**Hand-over after the visit to the survey contractor**

They map farmland, quarries and road corridors, and their multirotors land for batteries too often. They want a fixed-wing mapping drone that flies parallel strips by itself with a camera looking straight down. We would build about 1,000 a year. It is a middle-priced product: cost matters, but not above reliability.

What they need:

- 0.7 hours in the air on one pack, surveying at about 18 m/s. Gusts and descents take it to 25 m/s, and it must still steer.
- Their vans charge 14.8 V lithium polymer packs, so it must run on those.
- It carries their own mirrorless camera: body 110 x 63 x 36 mm, lens 62 mm across and standing out 22 mm. The heaviest version weighs 600 g.
- Span no more than 2.4 m, and no more than 4 kg ready to fly with any of their cameras.
- It travels in an estate car, so no piece may be longer than 1.2 m once it is taken apart. One person rigs it with one hand tool.
- There is no runway. It starts from the hand or from their bungee, which pulls with up to 200 N and ends in a ring of 5 mm wire. The ring must let go by itself.
- It lands without wheels on grass, stubble and dusty tracks, several times a day.
- Battery and camera are changed in the field without tools.
- Whoever arms it must have their hand at least 0.5 m from the propeller.

They fly in dry weather only. Airframe layout, materials, processes and suppliers are ours to choose.

---

## What the flight and the field ask for

With the 600 g camera I expect 3.68 kg, or 36 N. Three cases size the structure:

- **Pull-up at 4 g.** With the lift spread evenly over the half span, each wing bends its root with 4 x 17 N/m x 0.86² / 2 = 25 N m.
- **Belly landing at 10 g.** 360 N on the belly, 93 N from a 950 g battery.
- **Bungee.** 200 N forward on one point under the nose.

Energy sets the battery. I estimate 170 W in cruise, so 0.7 h takes 119 Wh. A 14.8 V, 10 Ah pack holds 148 Wh and ends the flight at 80 % discharge.

## No tail, and a propeller that gets out of the way

| Choice | Taken | Weighed against it | Why the other loses |
|---|---|---|---|
| Layout | Tailless swept wing, 2.12 m span, two elevons | Wing with a tail 0.8 m behind it | At a tail volume of 0.5 it needs another 0.14 m² of surface on a boom, which meets the stubble at each landing |
| Propeller | Folding pusher | Folding tractor | Its spinner and blades would lead into the stubble, and the airspeed probe in the nose would sit in the wash |
| Airframe | Solid bead foam on carbon tubes | Laminated glass shells | About 1.4 m² of skin laid up by hand, 1,000 times a year |
| Wing split | At both sides of a 400 mm body | One split on the centreline | It would cut through the bay and its hatch |

The area is about 0.69 m². With a lift coefficient of 0.9 it stalls near 10 m/s, which the bungee or a hard throw must reach.

The thrust line lies 82 mm above the ground and the propeller's radius is 152 mm. The motor must therefore stop before landing and the blades fold aft.

## Balance around a camera that changes

A tailless aircraft tolerates little shift in balance. The camera sits 385 mm behind the nose and the intended balance point is at 400 mm. Going from a 350 g to a 600 g camera moves the balance by 250 x 15 / 3,680 = 1 mm. The battery, centred at 230 mm, offsets the motor. I estimate the margin to the neutral point at 7 % of the mean chord; flight tests must confirm it.

## Carrying the wing through the bay

Two carbon joiners cross the body at 330 and 440 mm, in bonded sleeves, with the camera between them. The main one is 12 mm across with a 1 mm wall. Taking the whole root moment alone, it sees 25,200 / 88 mm³ = 286 MPa.

It ends 500 mm from the centre, where an 8 mm spar takes over through two plywood links. At the outer link the 4 g moment is 11.8 N m, so the spar sees 11,800 / 34.4 mm³ = 343 MPa. This is the most stressed section of the wing, and it needs a load test.

An M4 screw under each root stops the wing sliding off. Its slotted seat gives 2 mm of float each way along the span. A D-sub 9 connector in each root mates as the wing slides home.

## Elevons and propeller: need against supply

Each elevon is driven by a 20 mm servo arm through a 2 mm rod. At full down the rod passes 14.4 mm from the hinge and 19.5 mm from the servo's axis, so the servo bears about 1.4 times the hinge moment.

| Axis | Needs | Has |
|---|---|---|
| Elevon servo, full down | 0.24 N m at 18 m/s, 0.49 N m at 25 m/s (estimates) | 0.3 N m rated, 0.69 N m peak |
| Propeller, climb at 25 A | 25 x 9.55 / 750 = 0.32 N m | 0.45 N m rated |
| Propeller, full throttle at 36 A | 0.46 N m, in short bursts only | 0.45 N m rated, 0.62 N m peak |

The 750 rpm/V outrunner drives the 305 mm propeller directly, on its own ball bearings. Static thrust is about 0.1 x 1.2 x 155² x 0.305⁴ = 25 N at 9,300 rpm.

At 11,400 rpm a 10 g blade with its centre 78 mm out pulls 1,110 N. Its pivot bolt carries this on a plain 3 mm shank in double shear, at 79 MPa. The yoke's cheeks, beside the pivot hole, see 1,110 / (2 x 2.9 x 4.9) = 39 MPa.

## A belly that launches and lands

A 3 mm aluminium keel plate is glued upright in the foam under the nose. Its throat opens aft, so the ring drops off as the aircraft overtakes it. The 200 N spread over the bond at about 0.05 MPa. The autopilot starts the motor only after release.

The aircraft lands on a flat of 240 x 84 mm with a 0.8 mm skin. Less the camera port, that is 14,800 mm², or 0.024 MPa at 10 g. The lens looks through a glass window 14 mm above the ground. The port runs out aft in a ramp so that it scoops no grit.

## Pieces and how they are made

A thousand a year pays for foam tools and small injection moulds. Plywood and flat metal pieces are laser-cut without tools.

| Pieces | Material | Process, and what it asks |
|---|---|---|
| Shells, hatch, wings, wing panels, elevons, winglets | EPO foam, 40 g/L | Bead moulding: 2° draft in pockets, blunt trailing edges so that the beads fill them |
| Edge guards, cuffs, shoulder patches | ASA, 0.4 mm | Vacuum forming |
| Belly skin | ASA, 0.8 mm | Die cutting |
| Ribs, links, trays, firewall, lock seats | Plywood | Laser cutting |
| Motor cross, tow hook | Aluminium 6061-T6 | Laser cutting |
| Pitot head, prop driver, spinner | Aluminium 6061-T6 | Turning |
| Collet | Aluminium 7075-T6 | Turning |
| Yoke | Aluminium 6061-T6 | Milling |
| Heat sink | Aluminium 6063-T6 | Sawn extrusion |
| Wing locks | PA6-GF30 | Injection moulding |
| Horns and their plates | PA6 | Injection moulding |
| Controller case | PC | Injection moulding |
| Pushrods | Stainless steel 304 | Wire bending |
| Rod clamps | Brass C360 | Turning |

Carbon tubes, motor, servos, blades, hinges, magnets and the electronics other than the power board are bought.

## Wires, air and heat

The battery feeds a power board, which makes 6 V for the servos and 5 V for the autopilot, each behind its own 3 A fuse. The speed controller sits outside on the back, where the airstream cools its fins. Its three phase leads pass through the firewall. The compass lies in the right wing, about 300 mm from the nearest hatch magnet. A hose runs from the pitot head to the airspeed sensor, and a second one from static ports in both flanks.

## Building it and opening it again

Trays, hook, sleeves and firewall go into the lower shell before the upper shell closes over them. The motor and controller follow, then the wings, camera and battery, and lastly the propeller and the hatch.

In the field the hatch lifts off its magnets. Straps hold battery and camera. The battery drops in behind its place and slides forward under the roof. Servos and wing receivers sit under taped covers, so they can be changed. The trays are permanent.

## Check against the brief

| Target | Verdict |
|---|---|
| 0.7 h on a 14.8 V pack | To be tested: it holds only if cruise takes 170 W, and 80 % of the pack is then used |
| Steers at 25 m/s | To be tested: full down asks an estimated 0.49 N m, under the servo's peak but over its rated torque, so it must not be held; the autopilot still needs a travel limit for that speed, or the wing a stronger servo |
| Camera size, 600 g | Met: the cradle fits the body, which passes the 132 mm opening with only 1 mm to spare on its left; whether the port clips the corners of a wide lens's view is to be tested |
| Span 2.4 m | Met: 2.12 m |
| Mass 4 kg | Not shown yet: I estimate 3.43 kg with a 350 g camera and 3.68 kg with 600 g, only 8 % under the limit; a complete aircraft must be weighed before release |
| Longest piece 1.2 m | Met: a wing with its winglet, about 1.08 m from corner to corner |
| One person, one tool | Met: a 3 mm hex key for two screws |
| Bungee 200 N with self-release, or start from the hand | To be tested: the hook's bond sees only 0.05 MPa, but the ring's release and a throw at 3.7 kg are unproven |
| Belly landings | To be tested for wear of skin and window |
| Battery and camera without tools | Met: magnets hold the hatch, hook-and-loop straps the two units, and their plugs pull out by hand |
| Arming 0.5 m from the propeller | Met: about 0.6 m |
| Middle price | Not costed: pieces, tools and labour have yet to be priced at 1,000 a year |

Weak spots that stay open:

- The battery's pocket is only 1 mm longer than the pack, so fine balance needs ballast.
- The motor is open to dust because air must pass through it. Its life on dusty tracks must be proven by a dust run, or its air inlets need a filter.
- The motor branch has no fuse and relies on the controller's current limit and the pack's own protection. Only the latter acts on a short ahead of the controller, so its trip current must be checked against the leads, or a fuse added.
- The hatch magnets hold about 45 N against an estimated 22 N of suction, which flight must confirm.

design.py (build123d, millimetres) builds the pieces and their assembly, and ends with product, the parts list, where each made piece names the folder of its shop programs. Its other words: bodies: what moves as one, the first standing still; joins: how the copies of a body hold; joints: a tree, each at 0 in the pose drawn; holds_by: the pair that keeps a setting, or hand, or load; loose: taken away before the rest moves; stops: copies that meet at the end of a range; loops: pins that close a linkage; order: each copy with the way it comes from, and how far; show: about six seconds of the product at work; in_place: wound, tied or threaded where it sits; yearly: how many are made in a year; spec: the ratings, loads, sizes and flows of such a product; drives: what moves each axis; tools: tool points with their payload; balances: it walks, flies, swims or balances; harnesses: wires and cables with their ends, holds and runs, cut to length. Part 1 of 3:

FILE: design.py
"""Fixed-wing mapping drone: a tailless foam airframe with two elevons and a folding pusher propeller.

x runs aft from the nose, y toward the right wing, z up from the belly. Handed pieces are drawn for the right side.
"""
import math
from bisect import bisect
from functools import cache

from build123d import *


# ---- Lines plan. Each row is y: (z of the leading edge, z of the upper skin, z of the lower skin) at these parts of the chord.
CHORD_PARTS = (0.03, 0.1, 0.25, 0.45, 0.65, 0.85, 1)
ROOT_Y, TIP_Y = 200, 990
ROOT_LINES = (82, (94.5, 104, 108, 100.5, 88.5, 82, 85), (73, 66.5, 61, 59.5, 62, 69.5, 79))
BODY_LINES = {
    0: (69, (114, 148, 171, 171, 154, 126, 85), (40, 24, 6, 1.5, 9, 39, 79)),
    76: (72, (103, 132, 150, 148, 131, 109, 85), (47, 36, 22, 16, 26, 50, 79)),
    115: (77, (100, 122, 131, 125, 110, 95, 85), (61, 54, 42, 39, 45, 61, 79)),
    155: (81, (98, 112, 116, 108, 94, 86, 85), (70, 63, 56, 54, 57, 67, 79)),
    ROOT_Y: ROOT_LINES}
WING_LINES = {
    ROOT_Y: ROOT_LINES,
    500: (83.5, (92.5, 99, 103, 99.5, 93, 87.5, 85.5), (77, 73, 71, 70.5, 72.5, 76.5, 80)),
    745: (85, (92, 97.5, 101, 99, 94, 90.5, 89), (79.5, 77, 75.5, 76, 78, 81, 84)),
    TIP_Y: (86, (92, 96.5, 99, 98, 95, 93, 92.5), (82, 80, 79, 80, 82, 85.5, 88))}
BODY_FRONT = {0: 0, 40: 10, 76: 45, 105: 113, 135: 169, 165: 205, ROOT_Y: 229}  # y: x
BODY_REAR = {0: 742, 33: 736, 60: 712, 97: 680, 141: 656, ROOT_Y: 647}
WING_REAR = {ROOT_Y: 647, 290: 648, 390: 659, 500: 681, 715: 735, TIP_Y: 804}
SWEEP = 26.3
BODY_STATIONS = (0, 9, 17, 24, 30, 35, 39, 43, 47, 53, 61, 71, 82, 95, 109, 124, 139, 154, 169, 184)
THRUST_Z = 82
TAIL_X, TAIL_R, TAIL_TAPER, TAIL_BLEND = 732, 40, 0.1, 500
TAIL_LIP = 6  # thick enough for the beads to fill
BEND_Z, BEND_R, BEND_ANGLE = 88, 43, 76  # the tip curls up into the winglet
WINGLET_LINES = (  # height, leading edge, thickness
    (0, 653, 19), (20, 673, 17.5), (40, 697, 16), (58, 720, 14), (74, 742, 12.5), (87, 765, 10.5), (97, 790, 9), (103, 815, 7), (106, 840, 5))
WINGLET_REAR, WINGLET_RAKE, WINGLET_EDGE = 821, 23.5, 4.5
WINGLET_FOOT = 3.5  # a square foot, as beads fill no feather edge
WINGLET_SECTION = (0.47, 0.78, 0.99, 0.93, 0.69, 0.34, 0)  # part of the thickness at CHORD_PARTS
SEAM_T, PIN_D, PIN_L, PIN_DEPTH, PIN_XS = 2, 4, 40, 14, (705, 765)
TIP_WELL_XS, TIP_WELL_Y, TIP_WELL_Z, TIP_WELL_D = (674, 738), 1022, 97, 8  # two wells under the curl

# ---- Centre body
FOAM_DENSITY, DRAFT = 40, 2  # all mouldings are solid EPO bead foam of this many grams a litre, with this draft in their pockets
RIB_T = 2
BODY_Y, WING_Y = ROOT_Y - RIB_T, ROOT_Y + RIB_T
BODY_WALL, WELL_FLOOR = 20, 9  # the bay's roof, and the foam under a well in it
SPLIT_LINE = ((-100, 61), (215, THRUST_Z), (490, THRUST_Z), (520, 76), (590, 76), (646, THRUST_Z), (850, THRUST_Z))
BAY_Y = 86  # half the bay's width
BAY_PLAN, BAY_R = ((58, 48), (110, 68), (200, BAY_Y), (520, BAY_Y), (562, 70), (598, 36)), 8
DUCT = ((585, 24), (612, 24), (632, 34))  # x and radius of the cooling air's way to the motor
PEGS, PEG_D, PEG_H = ((250, 115), (555, 100)), 16, 8
CHIN_X, CHIN_END, CHIN_Z, CHIN_W = 80, 255, 8, 74
INLET_Y, INLET_W, INLET_Z, INLET_L = 53, 26, (66, 76), 115
PITOT_X, PITOT_Z, PITOT_D, PITOT_L, PITOT_BORE, PITOT_SEAT = 5, 87, 10, 18, 2, 15
PITOT_HEAD = ((4, -13), (5, -12), (5, -4), (6, -4), (7, -3), (7, 0))  # radius, length
PITOT_STEM = ((PITOT_D / 2, 0), (PITOT_D / 2, PITOT_L - 0.5), (PITOT_D / 2 - 0.5, PITOT_L), (2, PITOT_L), (2, 24), (1.6, 25))  # ends in the hose's nipple
STATIC_X, STATIC_Y, STATIC_D, TEE_D, TEE_ARM, TEE_STOP, NIPPLE_L = 84, 93, 3, 5, 9, 2, 6  # a flush static port in each flank
HATCH_X, HATCH_W, HATCH_R, HATCH_T, HATCH_GAP = (165, 587), 152, (44, 30), 10, 0.4
NOTCH_X, NOTCH_R = 592, 17
FINGER_REACH, FINGER_Z = 15, 115  # the well runs on under the hatch, so that a fingertip hooks it
OPENING_X, LEDGE, RIM_W, RIM_DEPTH, LEAD_IN = (205, 548), 10, 30, 22, 18  # edge and rim lean in by LEAD_IN degrees and find their seat from 3 mm aside
STIFFENER_AT, STIFFENER_DROP, STIFFENER_D, STIFFENER_L = (217, 48, 154.5), 5, 6, 320
MAGNET_Y, MAGNET_SEATS = 36, ((185, 151, 10, 3), (567, 120, 8, 2))  # x, z, diameter, thickness: 28 N hold the front and 17 N the rear
BOSS_D, BOSS_H, BOSS_FLARE = 17, 12, 5
FILM = 0.4  # the guards' thickness after forming
GUARD_Y, GUARD_CHORD = 985, (0.05, 0.115)  # the guard's end, and its share of the chord below and above
CUFF_EDGE = ((150, 135), (206, 138), (240, 142), (257, 148), (266, 162), (272, 182), (281, 202))
PATCH_X, PATCH_Y, PATCH_R = 504, 142, 26
SOLE_X, SOLE_SIZE, SOLE_R = 355, (240, 84, 0.8), 30  # the flat that it lands and stands on, with its skin
GRIP_AT, GRIP_SIZE, GRIP_Z = (425, 59), (76, 22), 28  # pockets for thumb and fingers on both sides of the sole
HOOK_X, HOOK_Z, HOOK_R, HOOK_BARB, HOOK_T = 174, 9, 3, (11, 4.5), 3  # the bungee's hook: its throat, and the barb's length and depth
KEEL_X, HOOK_WELL = (110, 204), (46, 28)

# ---- Wing structure
JOINERS = ((330, 10, 330), (440, 12, 500))  # x, tube diameter, reach of the sleeves, which are bonded with the joiners in them
TUBE_WALL, SLEEVE_PLAY, END_PLAY, SLEEVE_WALL, BOND = 1, 0.2, 1, 0.5, 0.2
SPAR_D, SPAR_START, SPAR_SWEEP, SPAR_RISE, SPAR_L = 8, (457, 400, 84), 20, 0.4, 590
LINK_YS, LINK_Z, LINK_T, PLY = (412, 470), (73.5, 93), 5, 3
PANEL_PLAN = ((316, 190), (494, 190), (494, 345), (538, 512), (414, 512), (414, 380), (368, 338), (316, 338))  # the thick cover that beds the sleeves
STRIP_SIZE, STRIP_R = (464, SPAR_D + 2 * BOND, 4), 1  # the strip that shuts the spar's groove beyond it
LOCK_X, LOCK_Y, LOCK_W, LOCK_L, TONGUE_W, TONGUE_RAMP, WELL_D = 385, 179, 44, 36, 18, (3.5, 1.2), 17
LOCK_HOLE, LOCK_WASHER = (8, 5.5), (12, 1)  # a slot gives the screw 2 mm each way along the span
LEAD_X, LEAD_Z, LEAD_W, LEAD_TOP, LEAD_KNEE, BRANCH_Y = 470, 78, 7, 86, 360, 298
SUB_FLANGE, SUB_BACK, SUB_SHELL, SUB_WALL, SUB_GAP, SUB_PITCH = (30.8, 12.5, 0.8), (19.3, 10.7, 4.5), (16.3, 7.9, 6.1), 0.7, 6.4, (2.77, 2.84)  # D-sub 9 to IEC 60807-3
UNIT_AT, UNIT_POCKET, UNIT_COVER, UNIT_COVER_Z = (528, 326), (40, 74), (54, 88, 0.8), 69.5  # a pocket under each wing, for a receiver
AERIAL_L, AERIAL_Z = 62, 76

# ---- Elevons and their linkage. The link frame stands on the hinge: x aft along the pushrod, y outward along the hinge.
ELEVON_Y, HINGE_X, HINGE_Z, HINGE_SWEEP = (498, 930), 562, 89.5, 18.5
HINGE_GAP, END_GAP, THROW = 3.2, 2.5, 20
HINGE_YS, LEAF_W, LEAF_L, LEAF_T = (530, 665, 790, 900), 16, 13, 1.4
LINK_Y, LINK_OFFSET, LEVER_T = 634, -4.5, 2.5
SERVO_X, SERVO_Z, ARM_L, ARM_SLOT = -36, 88, 20, (-22, 15)
SERVO_SIZE, SERVO_FACE, SERVO_NOSE, SERVO_TILT, SPLINE_H = (30, 10, 32), -9.5, 7, 6, 3.6  # it lies along the upper skin
SERVO_THROW = (-25.1, 18.3)  # gives THROW; full down asks 0.24 N m at 18 m/s and 0.49 N m at 25 m/s
COVER_SIZE, COVER_AT = (48, 98, 4), (-32, -43, 78)
HORN_X, HORN_Z, FOOT_X, FOOT_Z, FOOT_SIZE, FOOT_PITCH, BACKING_Z = 42, 115, 52, 88.5, (18, 22, 3.5), 16, 79.5
HORN_BREAST = ((-8, 7), (-14, 13))  # the corners of its front edge, from the middle of the foot
BACKING_T, HORN_ROOT_T, HORN_BOSS, HORN_PILOT, HORN_HOLE, EYE_D, EYE_CORE = 2, 4.4, 5, 1.8, 2.4, 3, 2.6
BACKING_L, HORN_WEB = 36, ((0, 32, 1.5), (6, 16.4, 1.3), (FOOT_Z - BACKING_Z, 16, 1.2))  # the plate's length, and its webs: height, length, thickness
ROD_D, ROD_BEND, ROD_TAIL, ROD_OVER = 2, 3, 5, 18
ROD_L = math.hypot(HORN_X - SERVO_X, HORN_Z - SERVO_Z - ARM_L)
CLAMP_D, CLAMP_ENDS, CLAMP_PIN, CLAMP_GROOVE, CLAMP_TIP = 7, (-3.1, 5), EYE_D - 0.05, -5.9, -8
CLIP_SEAT = (2.3, 0.65)  # diameter and width of the groove, to DIN 6799

# ---- Propeller drive
FIREWALL_X, FIREWALL_T, FIREWALL_D, TEE_NUT_D = 679, 4, 70, 4.2
CROSS_T, CROSS_R, COUNTERSINK_D, MOTOR_PCD = 3, 26, 6.9, 25  # four M3 on a 25 mm circle, as on 42 mm outrunners
MOTOR_X, MOTOR_D, MOTOR_L, SHAFT_D, SHAFT_L, PHASE_DROP = FIREWALL_X + FIREWALL_T + CROSS_T, 42, 50, 5, 15, 24
COLLET_X, COLLET_L, COLLET_D, CONE_D, CONE_L, SLIT_W, SLIT_L = 737, 28, 8, 11, 8, 0.8, 11
COLLET_BORE, COLLET_THREAD, COLLET_TAP = 15, 12, 9  # lengths of the shaft's bore, the M8 thread and the M3 hole
YOKE_X, YOKE_SIZE, PIVOT_Y, BLADE_ROOT, PROP_D = 745, (8, 57, 14), 24, 8, 305
PIVOT_L, PIVOT_SHANK = 20, YOKE_SIZE[2] - 1  # the bolt's plain shank carries the blade and lies in both cheeks of the fork
PROP_X = YOKE_X + YOKE_SIZE[0] / 2
YOKE_R, FORK_W, FORK_Y, FORK_R = 3, BLADE_ROOT + 0.2, PIVOT_Y - 5.5, 1.6  # FORK_Y: the bottom of the yoke's forks
DRIVER_X, SPINNER_X, SPINNER_D, SPINNER_L, SPINNER_TIP, SPINNER_ARC, SPINNER_BORE = 739, 742, 38, 46, 6, 85, 34
SPINNER_COLLAR, SPINNER_ROOM = 4, ((SPINNER_BORE / 2, 0), (SPINNER_BORE / 2, 5), (14.5, 19), (11, 28), (8, 33))  # room: r, depth
SPINNER_SLOT = (YOKE_SIZE[2] + 0.6, YOKE_X + YOKE_SIZE[0] + 0.5 - SPINNER_X)  # width and depth of the yoke's way
SHOULDER_Y, SHOULDER_T, RELIEF_D = PIVOT_Y - 3.5, 2, 2.2  # the folded blade's stop in each fork
BLADE_FOLD = (-3, 95)  # from its heel on the yoke to its shank on the shoulder, 14 degrees short of where spinning would hold it shut
BLADE_LINES = (  # radius, chord, thickness, pitch angle
    (33, 9, 5, 14), (48, 14, 4.4, 20), (66, 20, 3.8, 19), (85, 24, 3.2, 16), (105, 23, 2.6, 13), (125, 19, 2, 11), (141, 14, 1.6, 10), (PROP_D / 2, 7, 1.2, 9))
ESC_AT, ESC_TILT, ESC_SIZE, ESC_WALL = (652, 0, 127.5), 5, (50, 36, 17), 2
ESC_PITCH, ESC_WINDOW, ESC_BOARD_Z, CAP_Y, CAP_Z, CAP_D = 36, 26, 9, 6.5, 12, 10
ESC_NOSE, ESC_CHAMFER = (6, 29), 0.8  # the step round the capacitors: length and width
SINK_SIZE, FIN_COUNT, FIN_PITCH, FIN_T, FIN_H, FIN_AISLE = (45.6, 31.6, 3), 7, 5.5, 2.5, 4, 6.5

# ---- Equipment
BATTERY_X = 230  # puts the centre of gravity 400 behind the nose, about 7 % of the mean chord ahead of the neutral point
BATTERY_SIZE, STRAP_XS, STRAP_W, STRAP_T, STRAP_WAY = (170, 66, 42), (222, 292), 20, 1.2, (24, 4)
NOSE_FLOOR, FRONT_TRAY_Z, BULKHEAD_Z, REAR_TRAY_Z = 60, 40, 66, 52  # the nose's floor and the bulkhead stop the battery fore and aft
REAR_TRAY = ((450, 68), (550, 68), (578, 44))
BOARD_AT, BOARD_SIZE, BOARD_HOLES, SPACER_H = (495, -39), (80, 48, 1.6), (72, 40), 8
CAMERA_X, CAMERA_Y, CAMERA_Z, CAMERA_SIZE, LENS_D, LENS_L = 385, -10, 44, (63, 110, 36), 62, 22
CRADLE_WALL, CRADLE_H, CAMERA_STRAP_Y = 6, 22, -44
WINDOW_D, WINDOW_T, WINDOW_Z, WINDOW_WELL, RING_D, RING_T = 62, 2, 14, 64, 64.8, 6  # no glue: with the camera out, a thumb pushes glass and ring up through the cradle
PORT_D, PORT_MOUTH, PORT_RAMP = 52, 60, 28  # the port runs out aft in a ramp, which scoops no grit
PILOT_AT, PILOT_SIZE, PAD_SIZE, PAD_R = (498, 22), (82, 50, 16), (78, 46, 4), 4
GNSS_SIZE, RECEIVER_SIZE, RECEIVER_AT = (38, 38, 12), (20, 34, 9), (UNIT_AT[0], 343)  # the compass lies 300 mm from the nearest magnet
RADIO_AT, RADIO_SIZE, RADIO_SOCKET, RADIO_JACK = (283, 68), (50, 28, 11), (18, 0, 6), (4, 6, 8)  # socket: x, y, pins; SMA jack: y, z, length
DIPOLE_AT, DIPOLE_D, DIPOLE_L = (69, -20, 34), 8, 84  # upright in the nose, clear of battery and carbon
AIRSPEED_AT, AIRSPEED_SIZE, AIRSPEED_SOCKET, PORT_PITCH = (245, 52), (22, 18, 11), (5, 0, 4), 8
SWITCH_X, SWITCH_Y, SWITCH_D, SWITCH_L, SWITCH_WELL, SWITCH_PLATE = 140, 102, 8, 10, 18, (34, 28)  # in the right flank of the nose, 600 mm from the propeller

ON_BASE = (Align.CENTER, Align.CENTER, Align.MIN)
HANGING = (Align.CENTER, Align.CENTER, Align.MAX)
SIDES = (-1, 1)
FAR = 300  # a length that reaches out of any piece


def tan(degrees):
    return math.tan(math.radians(degrees))


def steps(first, last, count):
    return [first + (last - first) * k / (count - 1) for k in range(count)]


# ======================================================================== The lines plan as surfaces
def batten(table):
    """The fair curve that a springy batten takes through a table's points."""
    xs, ys = zip(*sorted(table.items()))
    h = [b - a for a, b in zip(xs, xs[1:])]
    carry, bend = [0.0] * len(xs), [0.0] * len(xs)
    for i in range(1, len(h)):
        pivot = 2 * (h[i - 1] + h[i]) - h[i - 1] * carry[i - 1]
        carry[i] = h[i] / pivot
        bend[i] = (6 * ((ys[i + 1] - ys[i]) / h[i] - (ys[i] - ys[i - 1]) / h[i - 1]) - h[i - 1] * bend[i - 1]) / pivot
    for i in range(len(h) - 1, 0, -1):
        bend[i] -= carry[i] * bend[i + 1]

    def curve(x):
        i = min(max(bisect(xs, x) - 1, 0), len(h) - 1)
        t = (x - xs[i]) / h[i]
        return (1 - t) * ys[i] + t * ys[i + 1] - h[i] ** 2 / 6 * t * (1 - t) * ((2 - t) * bend[i] + (1 + t) * bend[i + 1])
    return curve


def both_sides(table):
    return {side * y: value for y, value in table.items() for side in SIDES}


def girth(row):
    """A row by its place u round the section: -1 is the trailing edge below, 0 the leading edge, 1 the trailing edge above; u squared is the part of the chord."""
    nose, upper, lower = row
    return {0: nose} | {side * math.sqrt(part): z for side, skin in zip(SIDES, (lower, upper)) for part, z in zip(CHORD_PARTS, skin)}


def stringers(lines):
    return {u: batten({y: girth(row)[u] for y, row in lines.items()}) for u in girth(ROOT_LINES)}


body_stringers, wing_stringers = stringers(both_sides(BODY_LINES)), stringers(WING_LINES)
body_front, body_rear, wing_rear = batten(both_sides(BODY_FRONT)), batten(both_sides(BODY_REAR)), batten(WING_REAR)


def leading(y):
    return body_front(y) if y < ROOT_Y else BODY_FRONT[ROOT_Y] + (y - ROOT_Y) * tan(SWEEP)


def trailing(y):
    return body_rear(y) if y < ROOT_Y else wing_rear(y)


def chord_x(y, part):
    return leading(y) + (trailing(y) - leading(y)) * part


def hinge_x(y):
    return HINGE_X + (y - ELEVON_Y[0]) * tan(HINGE_SWEEP)


def spar_x(y):
    return SPAR_START[0] + (y - SPAR_START[1]) * tan(SPAR_SWEEP)


@cache
def aerofoil(y):
    return batten({u: line(y) for u, line in (body_stringers if y < ROOT_Y else wing_stringers).items()})


def skin_point(y, u):
    """A point of the outer skin; behind the joiners the motor's cone blends out of the aerofoil."""
    x, high = chord_x(y, u * u), aerofoil(y)(u) - THRUST_Z
    proud = (TAIL_R + TAIL_TAPER * (TAIL_X - x)) ** 2 - y * y - high * high
    if x > JOINERS[1][0] and proud > -TAIL_BLEND:
        high = math.copysign(math.sqrt(high * high + (proud if proud > TAIL_BLEND else (proud + TAIL_BLEND) ** 2 / (4 * TAIL_BLEND))), high)
    return Vector(x, y, THRUST_Z + high)


def skin_z(x, y, side, depth=0.0):
    """The height of the upper (side 1) or lower (side -1) skin, or of a layer that depth inside it."""
    if depth:
        slopes = skin_z(x + 0.5, y, side) - skin_z(x - 0.5, y, side), skin_z(x, y + 0.5, side) - skin_z(x, y - 0.5, side)
        return skin_z(x, y, side) - side * depth * math.hypot(1, *slopes)
    return skin_point(y, side * math.sqrt((x - leading(y)) / (trailing(y) - leading(y)))).Z


def fair(points):
    return Edge.make_spline(points, parameters=steps(0, 1, len(points))) if len(points) > 2 else Edge.make_line(*points)


def closed(*runs):
    """A section: a fair curve through each run of points, and straight lines from one to the next."""
    return Wire([edge for run, after in zip(runs, (*runs[1:], runs[0])) for edge in (fair(run), Edge.make_line(run[-1], after[0]))])


def round_section(count):
    return [math.sin(t) / math.sin(1.2) for t in steps(-1.2, 1.2, count)]


def layer(ys, front, rear, upper, lower, count=17):
    """A solid between two levels, from front(y) to rear(y). A level is a height, or (side, depth) for one that follows the skin."""
    def run(y, level):
        if not isinstance(level, tuple):
            return [Vector(x, y, level) for x in (front(y), rear(y))]
        xs = [leading(y) + root * root for root in steps(math.sqrt(front(y) - leading(y)), math.sqrt(rear(y) - leading(y)), count)]
        return [Vector(x, y, skin_z(x, y, *level)) for x in xs]
    return Solid.make_loft([closed(run(y, upper), run(y, lower)[::-1]) for y in ys])


def nose_run(y, below, above, lift=0.0):
    """Points round the leading edge, between two parts of the chord, lifted off the skin."""
    points = []
    for u in steps(-math.sqrt(below), math.sqrt(above), 17):
        normal = (skin_point(y, u + 0.001) - skin_point(y, u - 0.001)).cross(skin_point(y + 0.1, u) - skin_point(y - 0.1, u)).normalized()
        points.append(skin_point(y, u) + Vector(normal.X, 0, normal.Z) * (lift / (1 - normal.Y ** 2)))
    return points


def prism(plan, low, high):
    with BuildPart() as part:
        with BuildSketch(Plane.XY.offset(low)):
            add(plan)
        extrude(amount=high - low, dir=(0, 0, 1))
    return part.part


def block(xs, ys, zs):
    return Solid.make_box(*(abs(b - a) for a, b in (xs, ys, zs)), Plane((min(xs), min(ys), min(zs))))


def post(x, y, d, low, high):
    return Solid.make_cylinder(d / 2, high - low, Plane((x, y, low)))


def rod(start, way, d, length):
    return Solid.make_cylinder(d / 2, length, Plane(start, z_dir=way))


def pocket(plan, floor, mouth, draft=DRAFT):
    """The room of a moulded pocket, which widens from its floor to its mouth."""
    with BuildPart() as part:
        with BuildSketch(Plane.XY.offset(floor)):
            add(plan)
        extrude(amount=abs(mouth - floor), dir=(0, 0, mouth - floor), taper=-draft)
    return part.part


def patch(xs, ys, radius=2):
    with BuildSketch() as plan:
        with Locations((sum(xs) / 2, sum(ys) / 2)):
            RectangleRounded(abs(xs[1] - xs[0]), abs(ys[1] - ys[0]), radius)
    return plan.sketch


def well(x, y, d, floor, mouth, draft=DRAFT):
    deep = abs(mouth - floor)
    return Solid.make_cone(d / 2, d / 2 + deep * tan(draft), deep, Plane((x, y, floor), x_dir=(1, 0, 0), z_dir=(0, 0, mouth - floor)))


def about(middle, length):
    return middle - length / 2, middle + length / 2


def symmetric_plan(half, radius):
    with BuildSketch() as outline:
        Polygon(*[(x, -y) for x, y in half], *half[::-1], align=None)
        fillet(outline.vertices(), radius)
    return outline.sketch


def tube_groove(start, way, d, length):
    """A round-topped groove from below, for a tube."""
    with BuildPart() as part:
        with BuildSketch(Plane(start, x_dir=Vector(0, 0, 1).cross(Vector(way)), z_dir=way)):
            Circle(d / 2)
            Trapezoid(d + 2 * 36 * tan(DRAFT), 36, 90 - DRAFT, align=(Align.CENTER, Align.MAX))
        extrude(amount=length)
    return part.part


def split_z(x):
    """The height of the shells' glue face in the nose."""
    (x0, z0), (x1, z1) = SPLIT_LINE[:2]
    return z0 + (z1 - z0) * (x - x0) / (x1 - x0)


def sleeve_d(joiner_d):
    return joiner_d + SLEEVE_PLAY + 2 * SLEEVE_WALL


def on_thrust_line(x):
    """A frame with z aft along the thrust line and x upward."""
    return Plane((x, 0, THRUST_Z), x_dir=(0, 0, 1), z_dir=(1, 0, 0))


def bend_plane(angle):
    """A frame in the upturned tip: x aft, y along the span, z toward the upper skin."""
    up = Vector(0, 0, 1).rotate(Axis.X, angle)
    return Plane(Vector(0, TIP_Y, BEND_Z + BEND_R) - up * BEND_R, x_dir=(1, 0, 0), z_dir=up)


LINK = Plane((hinge_x(LINK_Y), LINK_Y, 0), x_dir=Vector(1, 0, 0).rotate(Axis.Z, -HINGE_SWEEP), z_dir=(0, 0, 1))
ESC = Plane(ESC_AT, x_dir=Vector(1, 0, 0).rotate(Axis.Y, ESC_TILT), z_dir=Vector(0, 0, 1).rotate(Axis.Y, ESC_TILT))
SEAM = bend_plane(BEND_ANGLE)
GUARD = Plane((BODY_FRONT[ROOT_Y], ROOT_Y, THRUST_Z), x_dir=Vector(0, 1, 0).rotate(Axis.Z, -SWEEP), z_dir=Vector(-1, 0, 0).rotate(Axis.Z, -SWEEP))
SPAR_WAY = Vector(0, 1, 0).rotate(Axis.X, SPAR_RISE).rotate(Axis.Z, -SPAR_SWEEP)
STIFFENER_WAY = Vector(1, 0, 0).rotate(Axis.Y, STIFFENER_DROP)
SERVO_BED = Plane(LINK.location * Pos(SERVO_X, SERVO_FACE, SERVO_Z) * Rot(0, SERVO_TILT, 0))
SWITCH = Plane((SWITCH_X, SWITCH_Y, split_z(SWITCH_X)), x_dir=(1, 0, 0), z_dir=(0, 1, 0))


def left_hand(piece):
    with BuildPart() as part:
        add(piece)
        mirror(about=Plane.XZ, mode=Mode.REPLACE)
    return part.part


# ======================================================================== Centre body
@cache
def hull():
    ys = sorted({side * y for y in (*BODY_STATIONS, BODY_Y) for side in SIDES})
    with BuildPart() as part:
        add(Solid.make_loft([closed([skin_point(y, u) for u in round_section(49)]) for y in ys]))
        add(block((TAIL_X, TAIL_X + FAR), (-FAR, FAR), (0, FAR)), mode=Mode.SUBTRACT)
    return part.part


@cache
def under_split(play):
    """All that lies under the glue face of the two shells, with the pegs that locate them."""
    with BuildPart() as part:
        with BuildSketch(Plane.XZ):
            Polygon((SPLIT_LINE[0][0], -FAR), (SPLIT_LINE[-1][0], -FAR), *SPLIT_LINE[::-1], align=None)
        extrude(amount=FAR, both=True)
        with Locations([(x, side * y, [z for at, z in SPLIT_LINE if at < x][-1]) for x, y in PEGS for side in SIDES]):
            Cone(PEG_D / 2 + play, PEG_D / 2 - 1 + play, PEG_H + play, align=ON_BASE)
    return part.part


def firewall_outline(play=0.0):
    with BuildSketch() as outline:
        Circle(FIREWALL_D / 2 + play)
        RectangleRounded(12 + 2 * play, FIREWALL_D + 10 + 2 * play, 2)  # tabs take the motor's torque
    return outline.sketch


@cache
def split_seats():
    """Seats that lie half in each shell: air duct, firewall, motor bay, sleeves, static tubes, lock tongues, wing sockets, air inlets and safety switch."""
    with BuildPart() as part:
        with BuildSketch(Plane.XZ):
            Polygon(*[(x, THRUST_Z + r) for x, r in ((DUCT[0][0], 0), (TAIL_X + 8, 0), (TAIL_X + 8, TAIL_R - TAIL_LIP), (FIREWALL_X + 2, 32), *DUCT[::-1])], align=None)
        revolve(axis=Axis((0, 0, THRUST_Z), (1, 0, 0)))
        with BuildSketch(on_thrust_line(FIREWALL_X)):
            add(firewall_outline(BOND / 2))
        extrude(amount=FIREWALL_T)
        for x, z, d, reach in (*((x, THRUST_Z, sleeve_d(d), ROOT_Y + 8) for x, d, _ in JOINERS), (STATIC_X, split_z(STATIC_X), STATIC_D, STATIC_Y + 2)):
            with BuildSketch(Plane.XZ):
                with Locations(Location((x, z), 90)):
                    Circle((d + BOND) / 2)
            extrude(amount=reach, both=True)
        for side in SIDES:
            root = side * (ROOT_Y + 8)
            add(block(about(LOCK_X, TONGUE_W + 2), (side * (LOCK_Y - 14), root), (THRUST_Z - PLY - 0.5, THRUST_Z + 8.5)))
            add(block(about(LEAD_X, SUB_FLANGE[0] + 1), (side * (BODY_Y - SUB_FLANGE[2] - BOND), root), about(LEAD_Z, SUB_FLANGE[1] + 1)))
            add(block(about(LEAD_X, SUB_BACK[0] + 1), (side * (BAY_Y - 6), root), about(LEAD_Z, SUB_BACK[1] + 2 * BOND)))
            add(block((0, INLET_L), about(side * INLET_Y, INLET_W), INLET_Z))
        with BuildSketch(SWITCH):
            Rectangle(SWITCH_PLATE[0] + BOND, SWITCH_PLATE[1] + BOND)
        extrude(amount=-PLY)
        add([rod(SWITCH.origin, (0, side, 0), d, 40) for side, d in zip(SIDES, (SWITCH_D + 2, SWITCH_WELL))])
    return part.part


def hatch_plan(grow=0.0):
    with BuildSketch() as plan:
        with Locations((sum(HATCH_X) / 2, 0)):
            Rectangle(HATCH_X[1] - HATCH_X[0] + 2 * grow, HATCH_W + 2 * grow)
        for end, radius in zip((0, -1), HATCH_R):
            fillet(plan.vertices().group_by(Axis.X)[end], radius + grow)
    return plan.sketch


def opening_plan(grow=0.0):
    with BuildSketch() as plan:
        with Locations((sum(OPENING_X) / 2, 0)):
            RectangleRounded(OPENING_X[1] - OPENING_X[0] + 2 * grow, HATCH_W - 2 * LEDGE + 2 * grow, 14 + grow)
    return plan.sketch


@cache
def hatch_layer(upper, lower):
    reach = HATCH_W / 2 + 12
    return layer(steps(-reach, reach, 13), lambda y: HATCH_X[0] - 12, lambda y: HATCH_X[1] + 12, upper, lower, 21)


def funnel(plan, grow, upper, lower):
    """An upright prism on plan(grow) that leans in by LEAD_IN between two depths under the upper skin."""
    def ring(inset, z=None, depth=0.0):
        runs = [[edge.position_at(t) for t in steps(0, 1, 9)] for edge in plan(grow - inset).wire().order_edges()]
        return Wire([fair([Vector(p.X, p.Y, z or skin_z(p.X, p.Y, 1, depth)) for p in run]) for run in runs])
    lean = (lower - upper) * tan(LEAD_IN)
    return Solid.make_loft([ring(0, z=FAR), ring(0, depth=upper), ring(lean, depth=lower), ring(lean, z=NOSE_FLOOR)], ruled=True)


def magnet_bosses(play=0.0):
    return [Solid.make_cone(BOSS_D / 2 + play, BOSS_D / 2 + BOSS_FLARE + play, BOSS_H, Plane((x, side * MAGNET_Y, z))) for x, z, _, _ in MAGNET_SEATS for side in SIDES]


@cache
def upper_shell_hollows():
    """What is hollowed from outside, and what from inside."""
    with BuildSketch() as finger:
        with Locations((NOTCH_X - FINGER_REACH / 2, 0)):
            SlotCenterToCenter(FINGER_REACH, 2 * NOTCH_R - 1)
    with BuildPart() as outside:
        add(hatch_layer(190, (1, HATCH_T)))
        add(funnel(hatch_plan, HATCH_GAP, 2, HATCH_T + 2), mode=Mode.INTERSECT)
        add(pocket(finger.sketch, FINGER_Z, 185))
        add(magnet_bosses(HATCH_GAP))
        add([post(x, side * MAGNET_Y, d + BOND, z - thick, z + 1) for x, z, d, thick in MAGNET_SEATS for side in SIDES])
        with Locations(ESC.offset(-FIREWALL_T)):
            Box(ESC_SIZE[0] + 1, ESC_SIZE[1] + 0.6, 30, align=ON_BASE)
        add(ESC * block((-ESC_SIZE[0] / 2 - ESC_NOSE[0] - 0.5, 0), about(0, ESC_NOSE[1] + 0.6), (-BOND, 24)))
    with BuildPart() as room:
        add(layer(steps(-BAY_Y - 4, BAY_Y + 4, 15), lambda y: leading(y) + 30, lambda y: BAY_PLAN[-1][0] + 8, (1, BODY_WALL), 30, 21))
        add(pocket(symmetric_plan([(x, y - 3) for x, y in BAY_PLAN], BAY_R), 165, NOSE_FLOOR), mode=Mode.INTERSECT)
        add(pocket(patch((OPENING_X[1] + 3, TAIL_X), about(0, FAR)), FINGER_Z - WELL_FLOOR, 170), mode=Mode.SUBTRACT)  # carries the finger well and the rear magnets
        x, z, _, thick = MAGNET_SEATS[0]
        add([well(x, side * MAGNET_Y, BOSS_D + BOSS_FLARE, z - thick - WELL_FLOOR, 170) for side in SIDES], mode=Mode.SUBTRACT)  # these carry the front ones
    shaft = block((ESC_AT[0] - ESC_WINDOW / 2 - 1, ESC_AT[0] + ESC_WINDOW / 2), about(0, ESC_WINDOW), (THRUST_Z + 8, ESC_AT[2] + 8))
    nut_rooms = [post(ESC_AT[0] - 0.5 + side * ESC_PITCH / 2, 0, 11, THRUST_Z + 8, ESC_AT[2] + 8) for side in SIDES]
    hose_way = pocket(patch((PITOT_X + PITOT_L, BAY_PLAN[0][0] + 12), about(0, 24), 3), PITOT_Z + 8, NOSE_FLOOR + 2)
    pitot_seat = block((-8, PITOT_X), about(0, PITOT_SEAT), (PITOT_Z - PITOT_SEAT / 2, PITOT_Z + PITOT_SEAT))
    return [outside.part, pitot_seat], [room.part, split_seats(), prism(opening_plan(), 70, 186), shaft, *nut_rooms, hose_way]


def make_upper_shell():
    outside, inside = upper_shell_hollows()
    with BuildPart() as part:
        add(hull())
        for hollow in (under_split(BOND), *inside, *outside):
            add(hollow, mode=Mode.SUBTRACT)
        add(rod((PITOT_X - 1, 0, PITOT_Z), (1, 0, 0), PITOT_D + BOND, PITOT_L + 3), mode=Mode.SUBTRACT)
    return part.part


@cache
def hull_with_chin():
    with BuildPart() as chin:
        with BuildSketch(Plane.XZ):
            Polygon((CHIN_X - 16, 45), (CHIN_X, CHIN_Z), (CHIN_END, CHIN_Z), (CHIN_END, 45), align=None)
        extrude(amount=CHIN_W / 2, both=True)
        fillet([edge for edge in chin.edges() if edge.center().Z < 40 and edge.center().X < CHIN_END - 1], 5)
        with BuildSketch(Plane((SOLE_X, 0, SOLE_SIZE[2]))):
            RectangleRounded(*SOLE_SIZE[:2], SOLE_R)
        extrude(amount=20, taper=-45)
        add(hull())
    return chin.part


def strap_way(plane, width, rise):
    """A channel under a strapped bundle of that width, with a ramp at each end that turns the strap's tip upward."""
    across, deep = STRAP_WAY
    with BuildPart() as part:
        with BuildSketch(plane):
            Polygon((-width / 2, -deep), (width / 2, -deep), (width / 2 + deep + rise, rise), (-width / 2 - deep - rise, rise), align=None)
        extrude(amount=across / 2, both=True)
    return part.part


def port_mouth(grow=0.0):
    with BuildSketch() as plan:
        with Locations((PORT_RAMP / 2, 0)):
            SlotCenterToCenter(PORT_RAMP, PORT_MOUTH + 2 * grow)
    return plan.sketch


@cache
def lower_shell_hollows():
    """What is hollowed from inside, and what from outside."""
    (front, rear), (near, far), cradle_z = about(BATTERY_X, BATTERY_SIZE[0] + 1), about(CAMERA_X, CAMERA_SIZE[0] + 2 * CRADLE_WALL + 1), CAMERA_Z - CRADLE_WALL
    lean = (BULKHEAD_Z - FRONT_TRAY_Z) * tan(DRAFT)
    with BuildPart() as room:
        with BuildSketch(Plane.XZ):
            Polygon((0, NOSE_FLOOR), (front - lean, NOSE_FLOOR), (front, FRONT_TRAY_Z), (rear, FRONT_TRAY_Z), (rear + lean, BULKHEAD_Z), (near - lean, BULKHEAD_Z),
                    (near, cradle_z), (far, cradle_z), (far + lean, REAR_TRAY_Z), (TAIL_X, REAR_TRAY_Z), (TAIL_X, FAR), (0, FAR), align=None)
        extrude(amount=FAR, both=True)
        add(pocket(symmetric_plan([(x, y - 2) for x, y in BAY_PLAN], BAY_R), 30, 100), mode=Mode.INTERSECT)
        add([strap_way(Plane((x, 0, FRONT_TRAY_Z), x_dir=(0, 1, 0), z_dir=(1, 0, 0)), BATTERY_SIZE[1] + 6, 2) for x in STRAP_XS])
        add(strap_way(Plane((CAMERA_X, CAMERA_STRAP_Y, cradle_z), x_dir=(1, 0, 0), z_dir=(0, -1, 0)), far - near - 2, 32))
        add([well(x, y, 10, REAR_TRAY_Z - 5, REAR_TRAY_Z + 2) for x, y in board_holes()])
        add([post(CAMERA_X, 0, WINDOW_D + BOND, WINDOW_Z, cradle_z), post(CAMERA_X, 0, WINDOW_WELL, WINDOW_Z + WINDOW_T, cradle_z)])
        add(well(CAMERA_X, 0, WINDOW_WELL, CAMERA_Z - LENS_L, cradle_z + 2))
        add(well(*DIPOLE_AT[:2], DIPOLE_D + BOND, DIPOLE_AT[2], NOSE_FLOOR + 2, 1))
    seats = [block(about(LOCK_X, LOCK_W + 2 * BOND), (side * (BODY_Y - LOCK_L - BOND), side * (ROOT_Y + 6)), (THRUST_Z - 2 * PLY, THRUST_Z + 9)) for side in SIDES]
    with BuildPart() as port:
        with BuildSketch(Plane((CAMERA_X, 0, 0))):
            add(port_mouth())
        with BuildSketch(Plane((CAMERA_X + 0.5, 0, WINDOW_Z - 3))):
            SlotCenterToCenter(1, PORT_D + 1)
        loft()
        add(post(CAMERA_X, 0, PORT_D, -8, WINDOW_Z + 4))
    with BuildPart() as keel:
        add(block((KEEL_X[0] - BOND, KEEL_X[1] + BOND), about(0, HOOK_T + BOND), (-8, FRONT_TRAY_Z + 1)))
        add(pocket(patch((HOOK_X - 10, HOOK_X - 10 + HOOK_WELL[0]), about(0, HOOK_WELL[1]), 8), HOOK_Z + HOOK_R, 0, 55))
    with BuildSketch() as grip:
        SlotOverall(*GRIP_SIZE)
    grips = [Pos(GRIP_AT[0], side * GRIP_AT[1]) * pocket(grip.sketch, GRIP_Z, -4, 2 * DRAFT) for side in SIDES]
    lock_wells = [well(LOCK_X, side * LOCK_Y, WELL_D, THRUST_Z - 4, 40) for side in SIDES]
    return [room.part, split_seats(), *seats], [port.part, keel.part, *grips, *lock_wells]


def make_lower_shell():
    inside, outside = lower_shell_hollows()
    with BuildPart() as part:
        add(hull_with_chin())
        add(under_split(0), mode=Mode.INTERSECT)
        for hollow in (*inside, *outside):
            add(hollow, mode=Mode.SUBTRACT)
    return part.part


@cache
def hatch_edge():
    with BuildPart() as part:
        add(funnel(hatch_plan, 0, 2, HATCH_T + 2))
        add(post(NOTCH_X, 0, 2 * NOTCH_R, 0, 2 * FAR), mode=Mode.SUBTRACT)
    return part.part


@cache
def hatch_underside():
    """The air under the hatch, round its locating rim and magnet bosses, and in the grooves for its two stiffeners."""
    x, y, z = STIFFENER_AT
    with BuildPart() as rim:
        add(hatch_layer(195, (1, RIM_DEPTH)))
        add(funnel(opening_plan, -1, HATCH_T - 1, RIM_DEPTH + 2), mode=Mode.INTERSECT)
        add(pocket(patch((OPENING_X[0] + RIM_W, OPENING_X[1] - RIM_W), about(0, HATCH_W - 2 * (LEDGE + RIM_W)), 10), 170, 90), mode=Mode.SUBTRACT)
    with BuildPart() as air:
        add(hatch_layer((1, HATCH_T), 80))
        add([rim.part, *magnet_bosses()], mode=Mode.SUBTRACT)
        add([tube_groove(Vector(x, side * y, z) - STIFFENER_WAY, STIFFENER_WAY, STIFFENER_D + BOND, STIFFENER_L + 2) for side in SIDES])
        add([post(x, side * MAGNET_Y, d + BOND, z - 5, z + thick) for x, z, d, thick in MAGNET_SEATS for side in SIDES])
    return air.part


def make_hatch():
    with BuildPart() as part:
        add(hatch_layer((1, 0), 90))
        add(hatch_edge(), mode=Mode.INTERSECT)
        add(hatch_underside(), mode=Mode.SUBTRACT)
    return part.part


# ======================================================================== Abrasion guards
CUFF_YS, CUFF_CHORD = steps(CUFF_EDGE[0][1] - 3, BODY_Y, 9), (GUARD_CHORD[0], 0.22)
GUARD_YS = steps(WING_Y, GUARD_Y, 15)


def nose_film(ys, below, above):
    return Solid.make_loft([closed(nose_run(y, below, above, FILM), nose_run(y, below, above)[::-1]) for y in ys])


@cache
def make_right_edge_guard():
    with BuildPart() as part:
        add(GUARD.to_local_coords(nose_film(GUARD_YS, *GUARD_CHORD)))
    return part.part


@cache
def make_right_cuff():
    """The leading-edge guard's continuation onto the body."""
    with BuildPart() as part:
        add(nose_film(CUFF_YS, *CUFF_CHORD))
        with BuildSketch():
            with BuildLine():
                Spline(*CUFF_EDGE)
                Polyline(CUFF_EDGE[-1], (CUFF_EDGE[0][0], CUFF_EDGE[-1][1]), CUFF_EDGE[0])
            make_face()
        extrude(amount=FAR, dir=(0, 0, 1), mode=Mode.INTERSECT)
    return part.part


@cache
def make_right_shoulder_patch():
    with BuildPart() as part:
        add(layer(steps(PATCH_Y - 4, BODY_Y, 7), lambda y: PATCH_X - 4, trailing, (1, -FILM), (1, 0), 11))
        with BuildSketch():
            with Locations((PATCH_X, PATCH_Y)):
                RectangleRounded(FAR, FAR, PATCH_R, align=Align.MIN)
        extrude(amount=FAR, mode=Mode.INTERSECT)
    return part.part


def make_belly_skin():
    with BuildPart() as part:
        add(pad(*SOLE_SIZE, SOLE_R))
        with BuildSketch(Plane((CAMERA_X - SOLE_X, 0, 0))):
            add(port_mouth(0.5))
        extrude(amount=SOLE_SIZE[2], mode=Mode.SUBTRACT)
    return part.part


def make_left_edge_guard():
    return left_hand(make_right_edge_guard())


def make_left_cuff():
    return left_hand(make_right_cuff())


def make_left_shoulder_patch():
    return left_hand(make_right_shoulder_patch())


# ======================================================================== Wings, elevons, winglets
def winglet_run(height, front, thick):
    """Points (x, across) round the winglet's symmetric section."""
    rear = WINGLET_REAR + height * tan(WINGLET_RAKE)
    half = [(thick * share + WINGLET_EDGE * part ** 2 * (1 - share)) / 2 for share, part in zip(WINGLET_SECTION, CHORD_PARTS)]
    across = batten(girth((0, half, [-h for h in half])))
    return [(front + (rear - front) * u * u, across(u)) for u in round_section(33)]


@cache
def wing_blank():
    run = lambda y: [skin_point(y, u) for u in round_section(33)]
    curl = []
    for share in steps(0, 1, 7)[1:]:
        plane, ease = bend_plane(BEND_ANGLE * share), share * share * (3 - 2 * share)
        curl.append([plane.from_local_coords((p.X + (x - p.X) * share * (0.82 + 0.18 * share), 0, (p.Z - BEND_Z) * (1 - ease) + across * ease))
                     for p, (x, across) in zip(run(TIP_Y), winglet_run(*WINGLET_LINES[0]))])
    ys = [*steps(WING_Y, TIP_Y - 80, 17), *(TIP_Y - short for short in (48, 26, 11, 0))]
    return Solid.make_loft([closed(points) for points in (*map(run, ys), *curl)])


def panel_room(play=0.0):
    """The rebate for the panel under the wing, up to the middle of the sleeves."""
    with BuildSketch() as plan:
        Polygon(*PANEL_PLAN, align=None)
        fillet(plan.vertices(), 5)
        if play:
            offset(amount=play)
    return pocket(plan.sketch, THRUST_Z, 44)


@cache
def wing_layer(upper, lower):
    return layer(steps(ROOT_Y + 1, PANEL_PLAN[3][1] + 14, 9), lambda y: chord_x(y, 0.02), lambda y: chord_x(y, 0.78), upper, lower, 21)


def link_span(y):
    """Front and rear end of the plywood link that ties the spar to the main sleeve at y."""
    return JOINERS[1][0] - 14, round(spar_x(y)) + 12


def hinge_slots(way, past=0.0):
    """Slots for the hinge leaves, ahead of the hinge (way -1) or behind it (way 1); their sides run with the stream."""
    with BuildPart() as part:
        with BuildSketch(Plane.XY.offset(HINGE_Z)):
            for y in HINGE_YS:
                near, far = (y - way * 2.5 + side * (LEAF_W / 2 + 2) for side in SIDES)
                ends = sorted((way * (LEAF_L + 1), -way * past))
                Polygon((hinge_x(near) + ends[0], near), (hinge_x(near) + ends[1], near), (hinge_x(far) + ends[1], far), (hinge_x(far) + ends[0], far), align=None)
        extrude(amount=LEAF_T / 2 + 0.05, both=True)
    return part.part


@cache
def wing_seats():
    """Seats that lie partly in the wing and partly in its panel: sleeves, spar links and the root plug."""
    with BuildPart() as seats:
        for x, d, reach in JOINERS:
            add(Solid.make_cylinder((sleeve_d(d) + BOND) / 2, reach - ROOT_Y + 6.1, Plane((x, ROOT_Y - 6, THRUST_Z), x_dir=(0, 0, 1), z_dir=(0, 1, 0))))
        add([block((link_span(y)[0] - BOND, link_span(y)[1] + BOND), about(y, LINK_T + BOND), (LINK_Z[0] - BOND, LINK_Z[1])) for y in LINK_YS])
        add(block(about(LEAD_X, SUB_FLANGE[0] + 1), (ROOT_Y - 6, BODY_Y + SUB_GAP + SUB_FLANGE[2] + BOND), about(LEAD_Z, SUB_FLANGE[1] + 1)))
        add(block(about(LEAD_X, SUB_BACK[0] + 1), (ROOT_Y - 6, WING_Y + 40), about(LEAD_Z, SUB_BACK[1] + 2 * BOND)))
    return seats.part


def servo_bay():
    length, thick, high = SERVO_SIZE
    front, rear, back, top = SERVO_X - SERVO_NOSE, SERVO_X - SERVO_NOSE + length, SERVO_FACE - high - BOND, SERVO_Z + thick
    with BuildPart() as part:
        add(pocket(patch((front - 0.4, rear + 0.4), (back, SERVO_FACE + 1), 0.5), top, 50))
        add(pocket(patch((front - 5, rear + 5), about(SERVO_FACE - 6, 2 + BOND), 0.5), top, 51))  # the ears key it into the foam
        add(pocket(patch(about(SERVO_X, 22), (SERVO_FACE, 1)), top, 52))  # the arm's hub
        split(bisect_by=Plane(LINK.location.inverse() * SERVO_BED.location).offset(thick / 2 + BOND), keep=Keep.BOTTOM)
        add(pocket(patch((front - 11, front + 2), (back - 10, back + 8)), SERVO_Z + 3, 53))  # the lead's way out
        add(pocket(patch((front - 10, rear - 4), (back - 46, back - 6)), SERVO_Z + 2, 54))  # room for its plug
        with BuildSketch(Plane.XY.offset(55)):
            with Locations((SERVO_X + sum(ARM_SLOT) / 2, LINK_OFFSET)):
                SlotOverall(ARM_SLOT[1] - ARM_SLOT[0], LEVER_T + 2)
        extrude(amount=55)
        near, far = about(COVER_AT[0], COVER_SIZE[0] + 0.6)
        add(prism(patch((near - SPAR_D + 1, far), about(COVER_AT[1], COVER_SIZE[1] + 0.6), PAD_R), 48, COVER_AT[2]))  # the cover's rebate runs out into the spar's groove
    return LINK * part.part


def unit_bay():
    """The pocket for a receiver, with its lead's groove and two grooves at right angles for aerials."""
    (x, y), (width, length) = UNIT_AT, UNIT_POCKET
    with BuildPart() as part:
        add(pocket(patch(about(x, width), about(y, length)), THRUST_Z, 50))
        add(prism(patch(about(x, UNIT_COVER[0] + 0.6), about(y, UNIT_COVER[1] + 0.6), PAD_R), 48, UNIT_COVER_Z))
        add(pocket(patch((LEAD_X - 2, x - width / 2 + 5), about(BRANCH_Y, LEAD_W)), LEAD_TOP, 52))
        add(pocket(patch(about(x, 3), (y, RECEIVER_AT[1] + RECEIVER_SIZE[1] / 2 + AERIAL_L + 3), 1), AERIAL_Z + 1, 53))
        add(pocket(patch((x, x + RECEIVER_SIZE[0] / 2 + AERIAL_L + 3), about(RECEIVER_AT[1], 3), 1), AERIAL_Z + 1, 54))
    return part.part


@cache
def wing_hollows():
    """All that is hollowed from below."""
    near, far = ELEVON_Y[0] - END_GAP / 2, ELEVON_Y[1] + END_GAP / 2
    ahead = HINGE_GAP / 2 / LINK.x_dir.X
    with BuildSketch() as bay:
        Polygon((hinge_x(near) - ahead, near), (trailing(near) + 10, near), (trailing(far) + 10, far), (hinge_x(far) - ahead, far), align=None)
    with BuildSketch() as groove:
        Polygon(*[(x + LEAD_W / 2, y) for x, y in lead_way()], *[(x - LEAD_W / 2, y) for x, y in lead_way()[::-1]], align=None)
    return [prism(bay.sketch, 50, 110), panel_room(BOND), wing_seats(), tube_groove(Vector(SPAR_START) - SPAR_WAY, SPAR_WAY, SPAR_D + BOND, SPAR_L + 2),
            pocket(groove.sketch, LEAD_TOP, 51), servo_bay(), unit_bay(), *(well(x, TIP_WELL_Y, TIP_WELL_D, TIP_WELL_Z, 70) for x in TIP_WELL_XS)]


def lead_way():
    """The servo lead's groove in plan, from the root outward behind the spar."""
    end = LINK.from_local_coords((SERVO_X - 2, SERVO_FACE - SERVO_SIZE[2] - 40, 0))
    return (LEAD_X, WING_Y + 20), (LEAD_X, LEAD_KNEE), (end.X, end.Y)


def strip_frame():
    """A frame on the lower skin, along the open part of the spar's groove."""
    first = PANEL_PLAN[3][1] + 4
    near, middle, far = (Vector(spar_x(y), y, skin_z(spar_x(y), y, -1)) for y in steps(first, first + STRIP_SIZE[0] * SPAR_WAY.Y, 3))
    along = (far - near).normalized()
    return Plane(middle, x_dir=along, z_dir=along.cross(Vector(0, 0, 1)).cross(along))


def pin_places():
    return [SEAM.from_local_coords((x, 0, 0)) for x in PIN_XS]


@cache
def make_right_wing():
    with BuildPart() as part:
        add(wing_blank())
        for hollow in (*wing_hollows(), hinge_slots(-1)):
            add(hollow, mode=Mode.SUBTRACT)
        add([rod(at + SEAM.y_dir, -SEAM.y_dir, PIN_D + BOND, PIN_DEPTH + 1) for at in pin_places()], mode=Mode.SUBTRACT)
    return part.part

@cache
def panel_top():
    """The panel's edges and upper face, with its share of the seats."""
    with BuildPart() as part:
        add(panel_room())
        split(bisect_by=Plane.XZ.offset(-WING_Y), keep=Keep.BOTTOM)
        add(wing_seats(), mode=Mode.SUBTRACT)
        add(rod(Vector(SPAR_START) - SPAR_WAY, SPAR_WAY, SPAR_D + BOND, SPAR_L), mode=Mode.SUBTRACT)
        add(block(about(LOCK_X, LOCK_W + 2 * BOND), (ROOT_Y, WING_Y + LOCK_L + BOND), (THRUST_Z - PLY - BOND, FAR)), mode=Mode.SUBTRACT)
    return part.part


@cache
def make_right_wing_panel():
    with BuildPart() as part:
        add(wing_layer(100, (-1, 0)))
        add(panel_top(), mode=Mode.INTERSECT)
    return part.part


@cache
def elevon_blank():
    with BuildPart() as part:
        add(layer(steps(ELEVON_Y[0] + END_GAP / 2, ELEVON_Y[1] - END_GAP / 2, 9), lambda y: hinge_x(y) - 5, trailing, (1, 0), (-1, 0), 9))
        with BuildSketch(Plane(LINK.from_local_coords((HINGE_GAP / 2, 0, HINGE_Z)), x_dir=LINK.x_dir, z_dir=-LINK.y_dir)):
            Polygon((0, 0), (0, 30), (-30, 30), (-30, -30), (30 * tan(THROW), -30), align=None)  # the bevel that lets it drop
        extrude(amount=2 * FAR, both=True, mode=Mode.SUBTRACT)
    return part.part


def horn_web(side, play=0.0):
    """One of the two webs that rise from the backing plate to the horn's foot."""
    with BuildPart() as part:
        for height, length, thick in HORN_WEB:
            with BuildSketch(Plane((0, side * FOOT_PITCH / 2, BACKING_T + height))):
                Rectangle(length + 2 * play, thick + 2 * play)
        loft(ruled=True)
    return part.part


def horn_seats():
    """The recess for the horn above, and that for its backing plate, with bosses and webs, below."""
    xs, ys = (FOOT_X - FOOT_SIZE[0] / 2 - 0.3, FOOT_X + FOOT_SIZE[0] / 2 + 0.3), (LINK_OFFSET - FOOT_SIZE[1] / 2 - 0.3, LINK_OFFSET + FOOT_SIZE[1] / 2 + 0.3)
    holes = [LINK * post(FOOT_X, LINK_OFFSET + side * FOOT_PITCH / 2, HORN_BOSS + 0.8, 72, FOOT_Z + 4) for side in SIDES]
    slots = [LINK * Pos(FOOT_X, LINK_OFFSET, BACKING_Z - BACKING_T) * horn_web(side, BOND) for side in SIDES]
    return [LINK * block(xs, ys, (FOOT_Z, 100))], [LINK * block(about(FOOT_X, BACKING_L + 0.6), ys, (70, BACKING_Z)), *holes, *slots]


@cache
def make_right_elevon():
    above, below = horn_seats()
    with BuildPart() as part:
        add(elevon_blank())
        add([*above, *below, hinge_slots(1)], mode=Mode.SUBTRACT)
    return part.part


def make_left_wing():
    return left_hand(make_right_wing())


def make_left_wing_panel():
    return left_hand(make_right_wing_panel())


def make_left_elevon():
    return left_hand(make_right_elevon())


@cache
def winglet_blank():
    sections = [closed([Vector(x, max(row[0], WINGLET_FOOT), across) for x, across in winglet_run(*row)]) for row in WINGLET_LINES]
    with BuildPart() as part:
        add(Solid.make_loft(sections))
        extrude(part.faces().sort_by(Axis.Y)[0], amount=WINGLET_FOOT, dir=(0, -1, 0))
    return part.part


def make_winglet():
    with BuildPart() as part:
        add(winglet_blank())
        add([rod((x, 0, 0), (0, 1, 0), PIN_D + BOND, PIN_L - PIN_DEPTH) for x in PIN_XS], mode=Mode.SUBTRACT)
    return part.part


# ======================================================================== Flat pieces
def make_seam_plate():
    with BuildPart() as part:
        with BuildSketch():
            add(Face(closed([Vector(x, across) for x, across in winglet_run(*WINGLET_LINES[0])[::-1]])))
            with Locations([(x, 0) for x in PIN_XS]):
                Circle((PIN_D + BOND) / 2, mode=Mode.SUBTRACT)
        extrude(amount=SEAM_T, dir=(0, 0, 1))
    return part.part


def make_root_rib():
    with BuildPart() as part:
        with BuildSketch():
            add(Face(closed([Vector(p.X, p.Z) for p in (skin_point(ROOT_Y, u) for u in round_section(33)[::-1])])))
            for x, d, _ in JOINERS:
                with Locations((x, THRUST_Z)):
                    Circle((sleeve_d(d) + BOND) / 2, mode=Mode.SUBTRACT)
            with Locations((LOCK_X, THRUST_Z + 1)):
                RectangleRounded(TONGUE_W + 1.2, 9.2, 0.5, mode=Mode.SUBTRACT)
            with Locations((LEAD_X, LEAD_Z)):
                RectangleRounded(SUB_SHELL[0] + 2 * SUB_WALL + 2 * BOND, SUB_SHELL[1] + 2 * SUB_WALL + 2 * BOND, 3, mode=Mode.SUBTRACT)
            with Locations((285, 85)):
                SlotOverall(54, 20, mode=Mode.SUBTRACT)
        extrude(amount=RIB_T, dir=(0, 0, 1))
    return part.part


def spar_link(y):
    front, rear = link_span(y)
    spar = Vector(SPAR_START) + SPAR_WAY * ((y - SPAR_START[1]) / SPAR_WAY.Y)
    with BuildPart() as part:
        with BuildSketch():
            with Locations((front, LINK_Z[0])):
                RectangleRounded(rear - front, LINK_Z[1] - LINK_Z[0], 7, align=Align.MIN)
            with Locations((JOINERS[1][0], THRUST_Z)):
                Circle((sleeve_d(JOINERS[1][1]) + BOND) / 2, mode=Mode.SUBTRACT)
            with Locations((spar.X, spar.Z)):
                SlotOverall(SPAR_D + 3, SPAR_D + BOND, mode=Mode.SUBTRACT)  # the spar passes at a slant
        extrude(amount=LINK_T)
    return part.part


def make_inner_spar_link():
    return spar_link(LINK_YS[0])


def make_outer_spar_link():
    return spar_link(LINK_YS[1])


def make_lock_seat():
    with BuildPart() as part:
        with BuildSketch():
            with Locations((BODY_Y - LOCK_Y - LOCK_L / 2, 0)):
                RectangleRounded(LOCK_L, LOCK_W, 2)
            SlotOverall(*LOCK_HOLE, mode=Mode.SUBTRACT)
        extrude(amount=PLY)
    return part.part


def board_holes():
    return [(BOARD_AT[0] + a * BOARD_HOLES[0] / 2, BOARD_AT[1] + b * BOARD_HOLES[1] / 2) for a in SIDES for b in SIDES]


def make_battery_tray():
    """As wide as the battery, so that the straps pass round both; it shields the pack from the tow hook's keel."""
    with BuildPart() as part:
        with BuildSketch():
            add(patch(about(BATTERY_X, BATTERY_SIZE[0]), about(0, BATTERY_SIZE[1]), 5))
            with Locations((sum(STRAP_XS) / 2, 0)):
                RectangleRounded(26, 36, 6, mode=Mode.SUBTRACT)
        extrude(amount=PLY)
    return part.part


def make_avionics_tray():
    with BuildPart() as part:
        with BuildSketch():
            add(symmetric_plan(REAR_TRAY, 5))
            with Locations(board_holes()):
                Circle(3.2 / 2, mode=Mode.SUBTRACT)
            with Locations(PILOT_AT, BOARD_AT):
                RectangleRounded(54, 26, 6, mode=Mode.SUBTRACT)
        extrude(amount=PLY)
    return part.part


def make_tow_hook():
    """A keel plate, drawn lying on its side. Its throat opens aft, so that the bungee's ring drops off as the aircraft overtakes it."""
    (front, rear), (barb, deep) = KEEL_X, HOOK_BARB
    roof, foot = HOOK_Z + HOOK_R, HOOK_Z - HOOK_R - deep
    with BuildPart() as part:
        with BuildSketch() as outline:
            Polygon((front, CHIN_Z), (HOOK_X - 20, CHIN_Z), (HOOK_X - 8, foot), (HOOK_X + barb, foot), (HOOK_X + barb, roof), (rear, roof),
                    (rear, FRONT_TRAY_Z), (front, FRONT_TRAY_Z), align=None)
            with Locations((HOOK_X + barb / 2, HOOK_Z)):
                SlotCenterToCenter(barb, 2 * HOOK_R, mode=Mode.SUBTRACT)
            fillet([v for v in outline.vertices() if v.Y < foot + deep + 0.1 and abs(v.X - HOOK_X) > 1 or v.X in KEEL_X], 1.5)
            with Locations(((front + rear) / 2, (roof + FRONT_TRAY_Z) / 2)):
                with GridLocations(22, 0, 4, 1):
                    Circle(6, mode=Mode.SUBTRACT)  # the glue keys through
        extrude(amount=HOOK_T)
    return part.part


def make_switch_plate():
    with BuildPart() as part:
        add(pad(*SWITCH_PLATE, PLY, 2))
        Hole((SWITCH_D + BOND) / 2)
    return part.part


def make_firewall():
    with BuildPart() as part:
        with BuildSketch():
            add(firewall_outline())
            Circle(6, mode=Mode.SUBTRACT)
            with PolarLocations(CROSS_R, 4, 45):
                Circle(TEE_NUT_D / 2, mode=Mode.SUBTRACT)
            with PolarLocations(PHASE_DROP, 4):
                SlotOverall(18, 10, rotation=90, mode=Mode.SUBTRACT)  # cooling air, and the phase leads
        extrude(amount=FIREWALL_T)
    return part.part
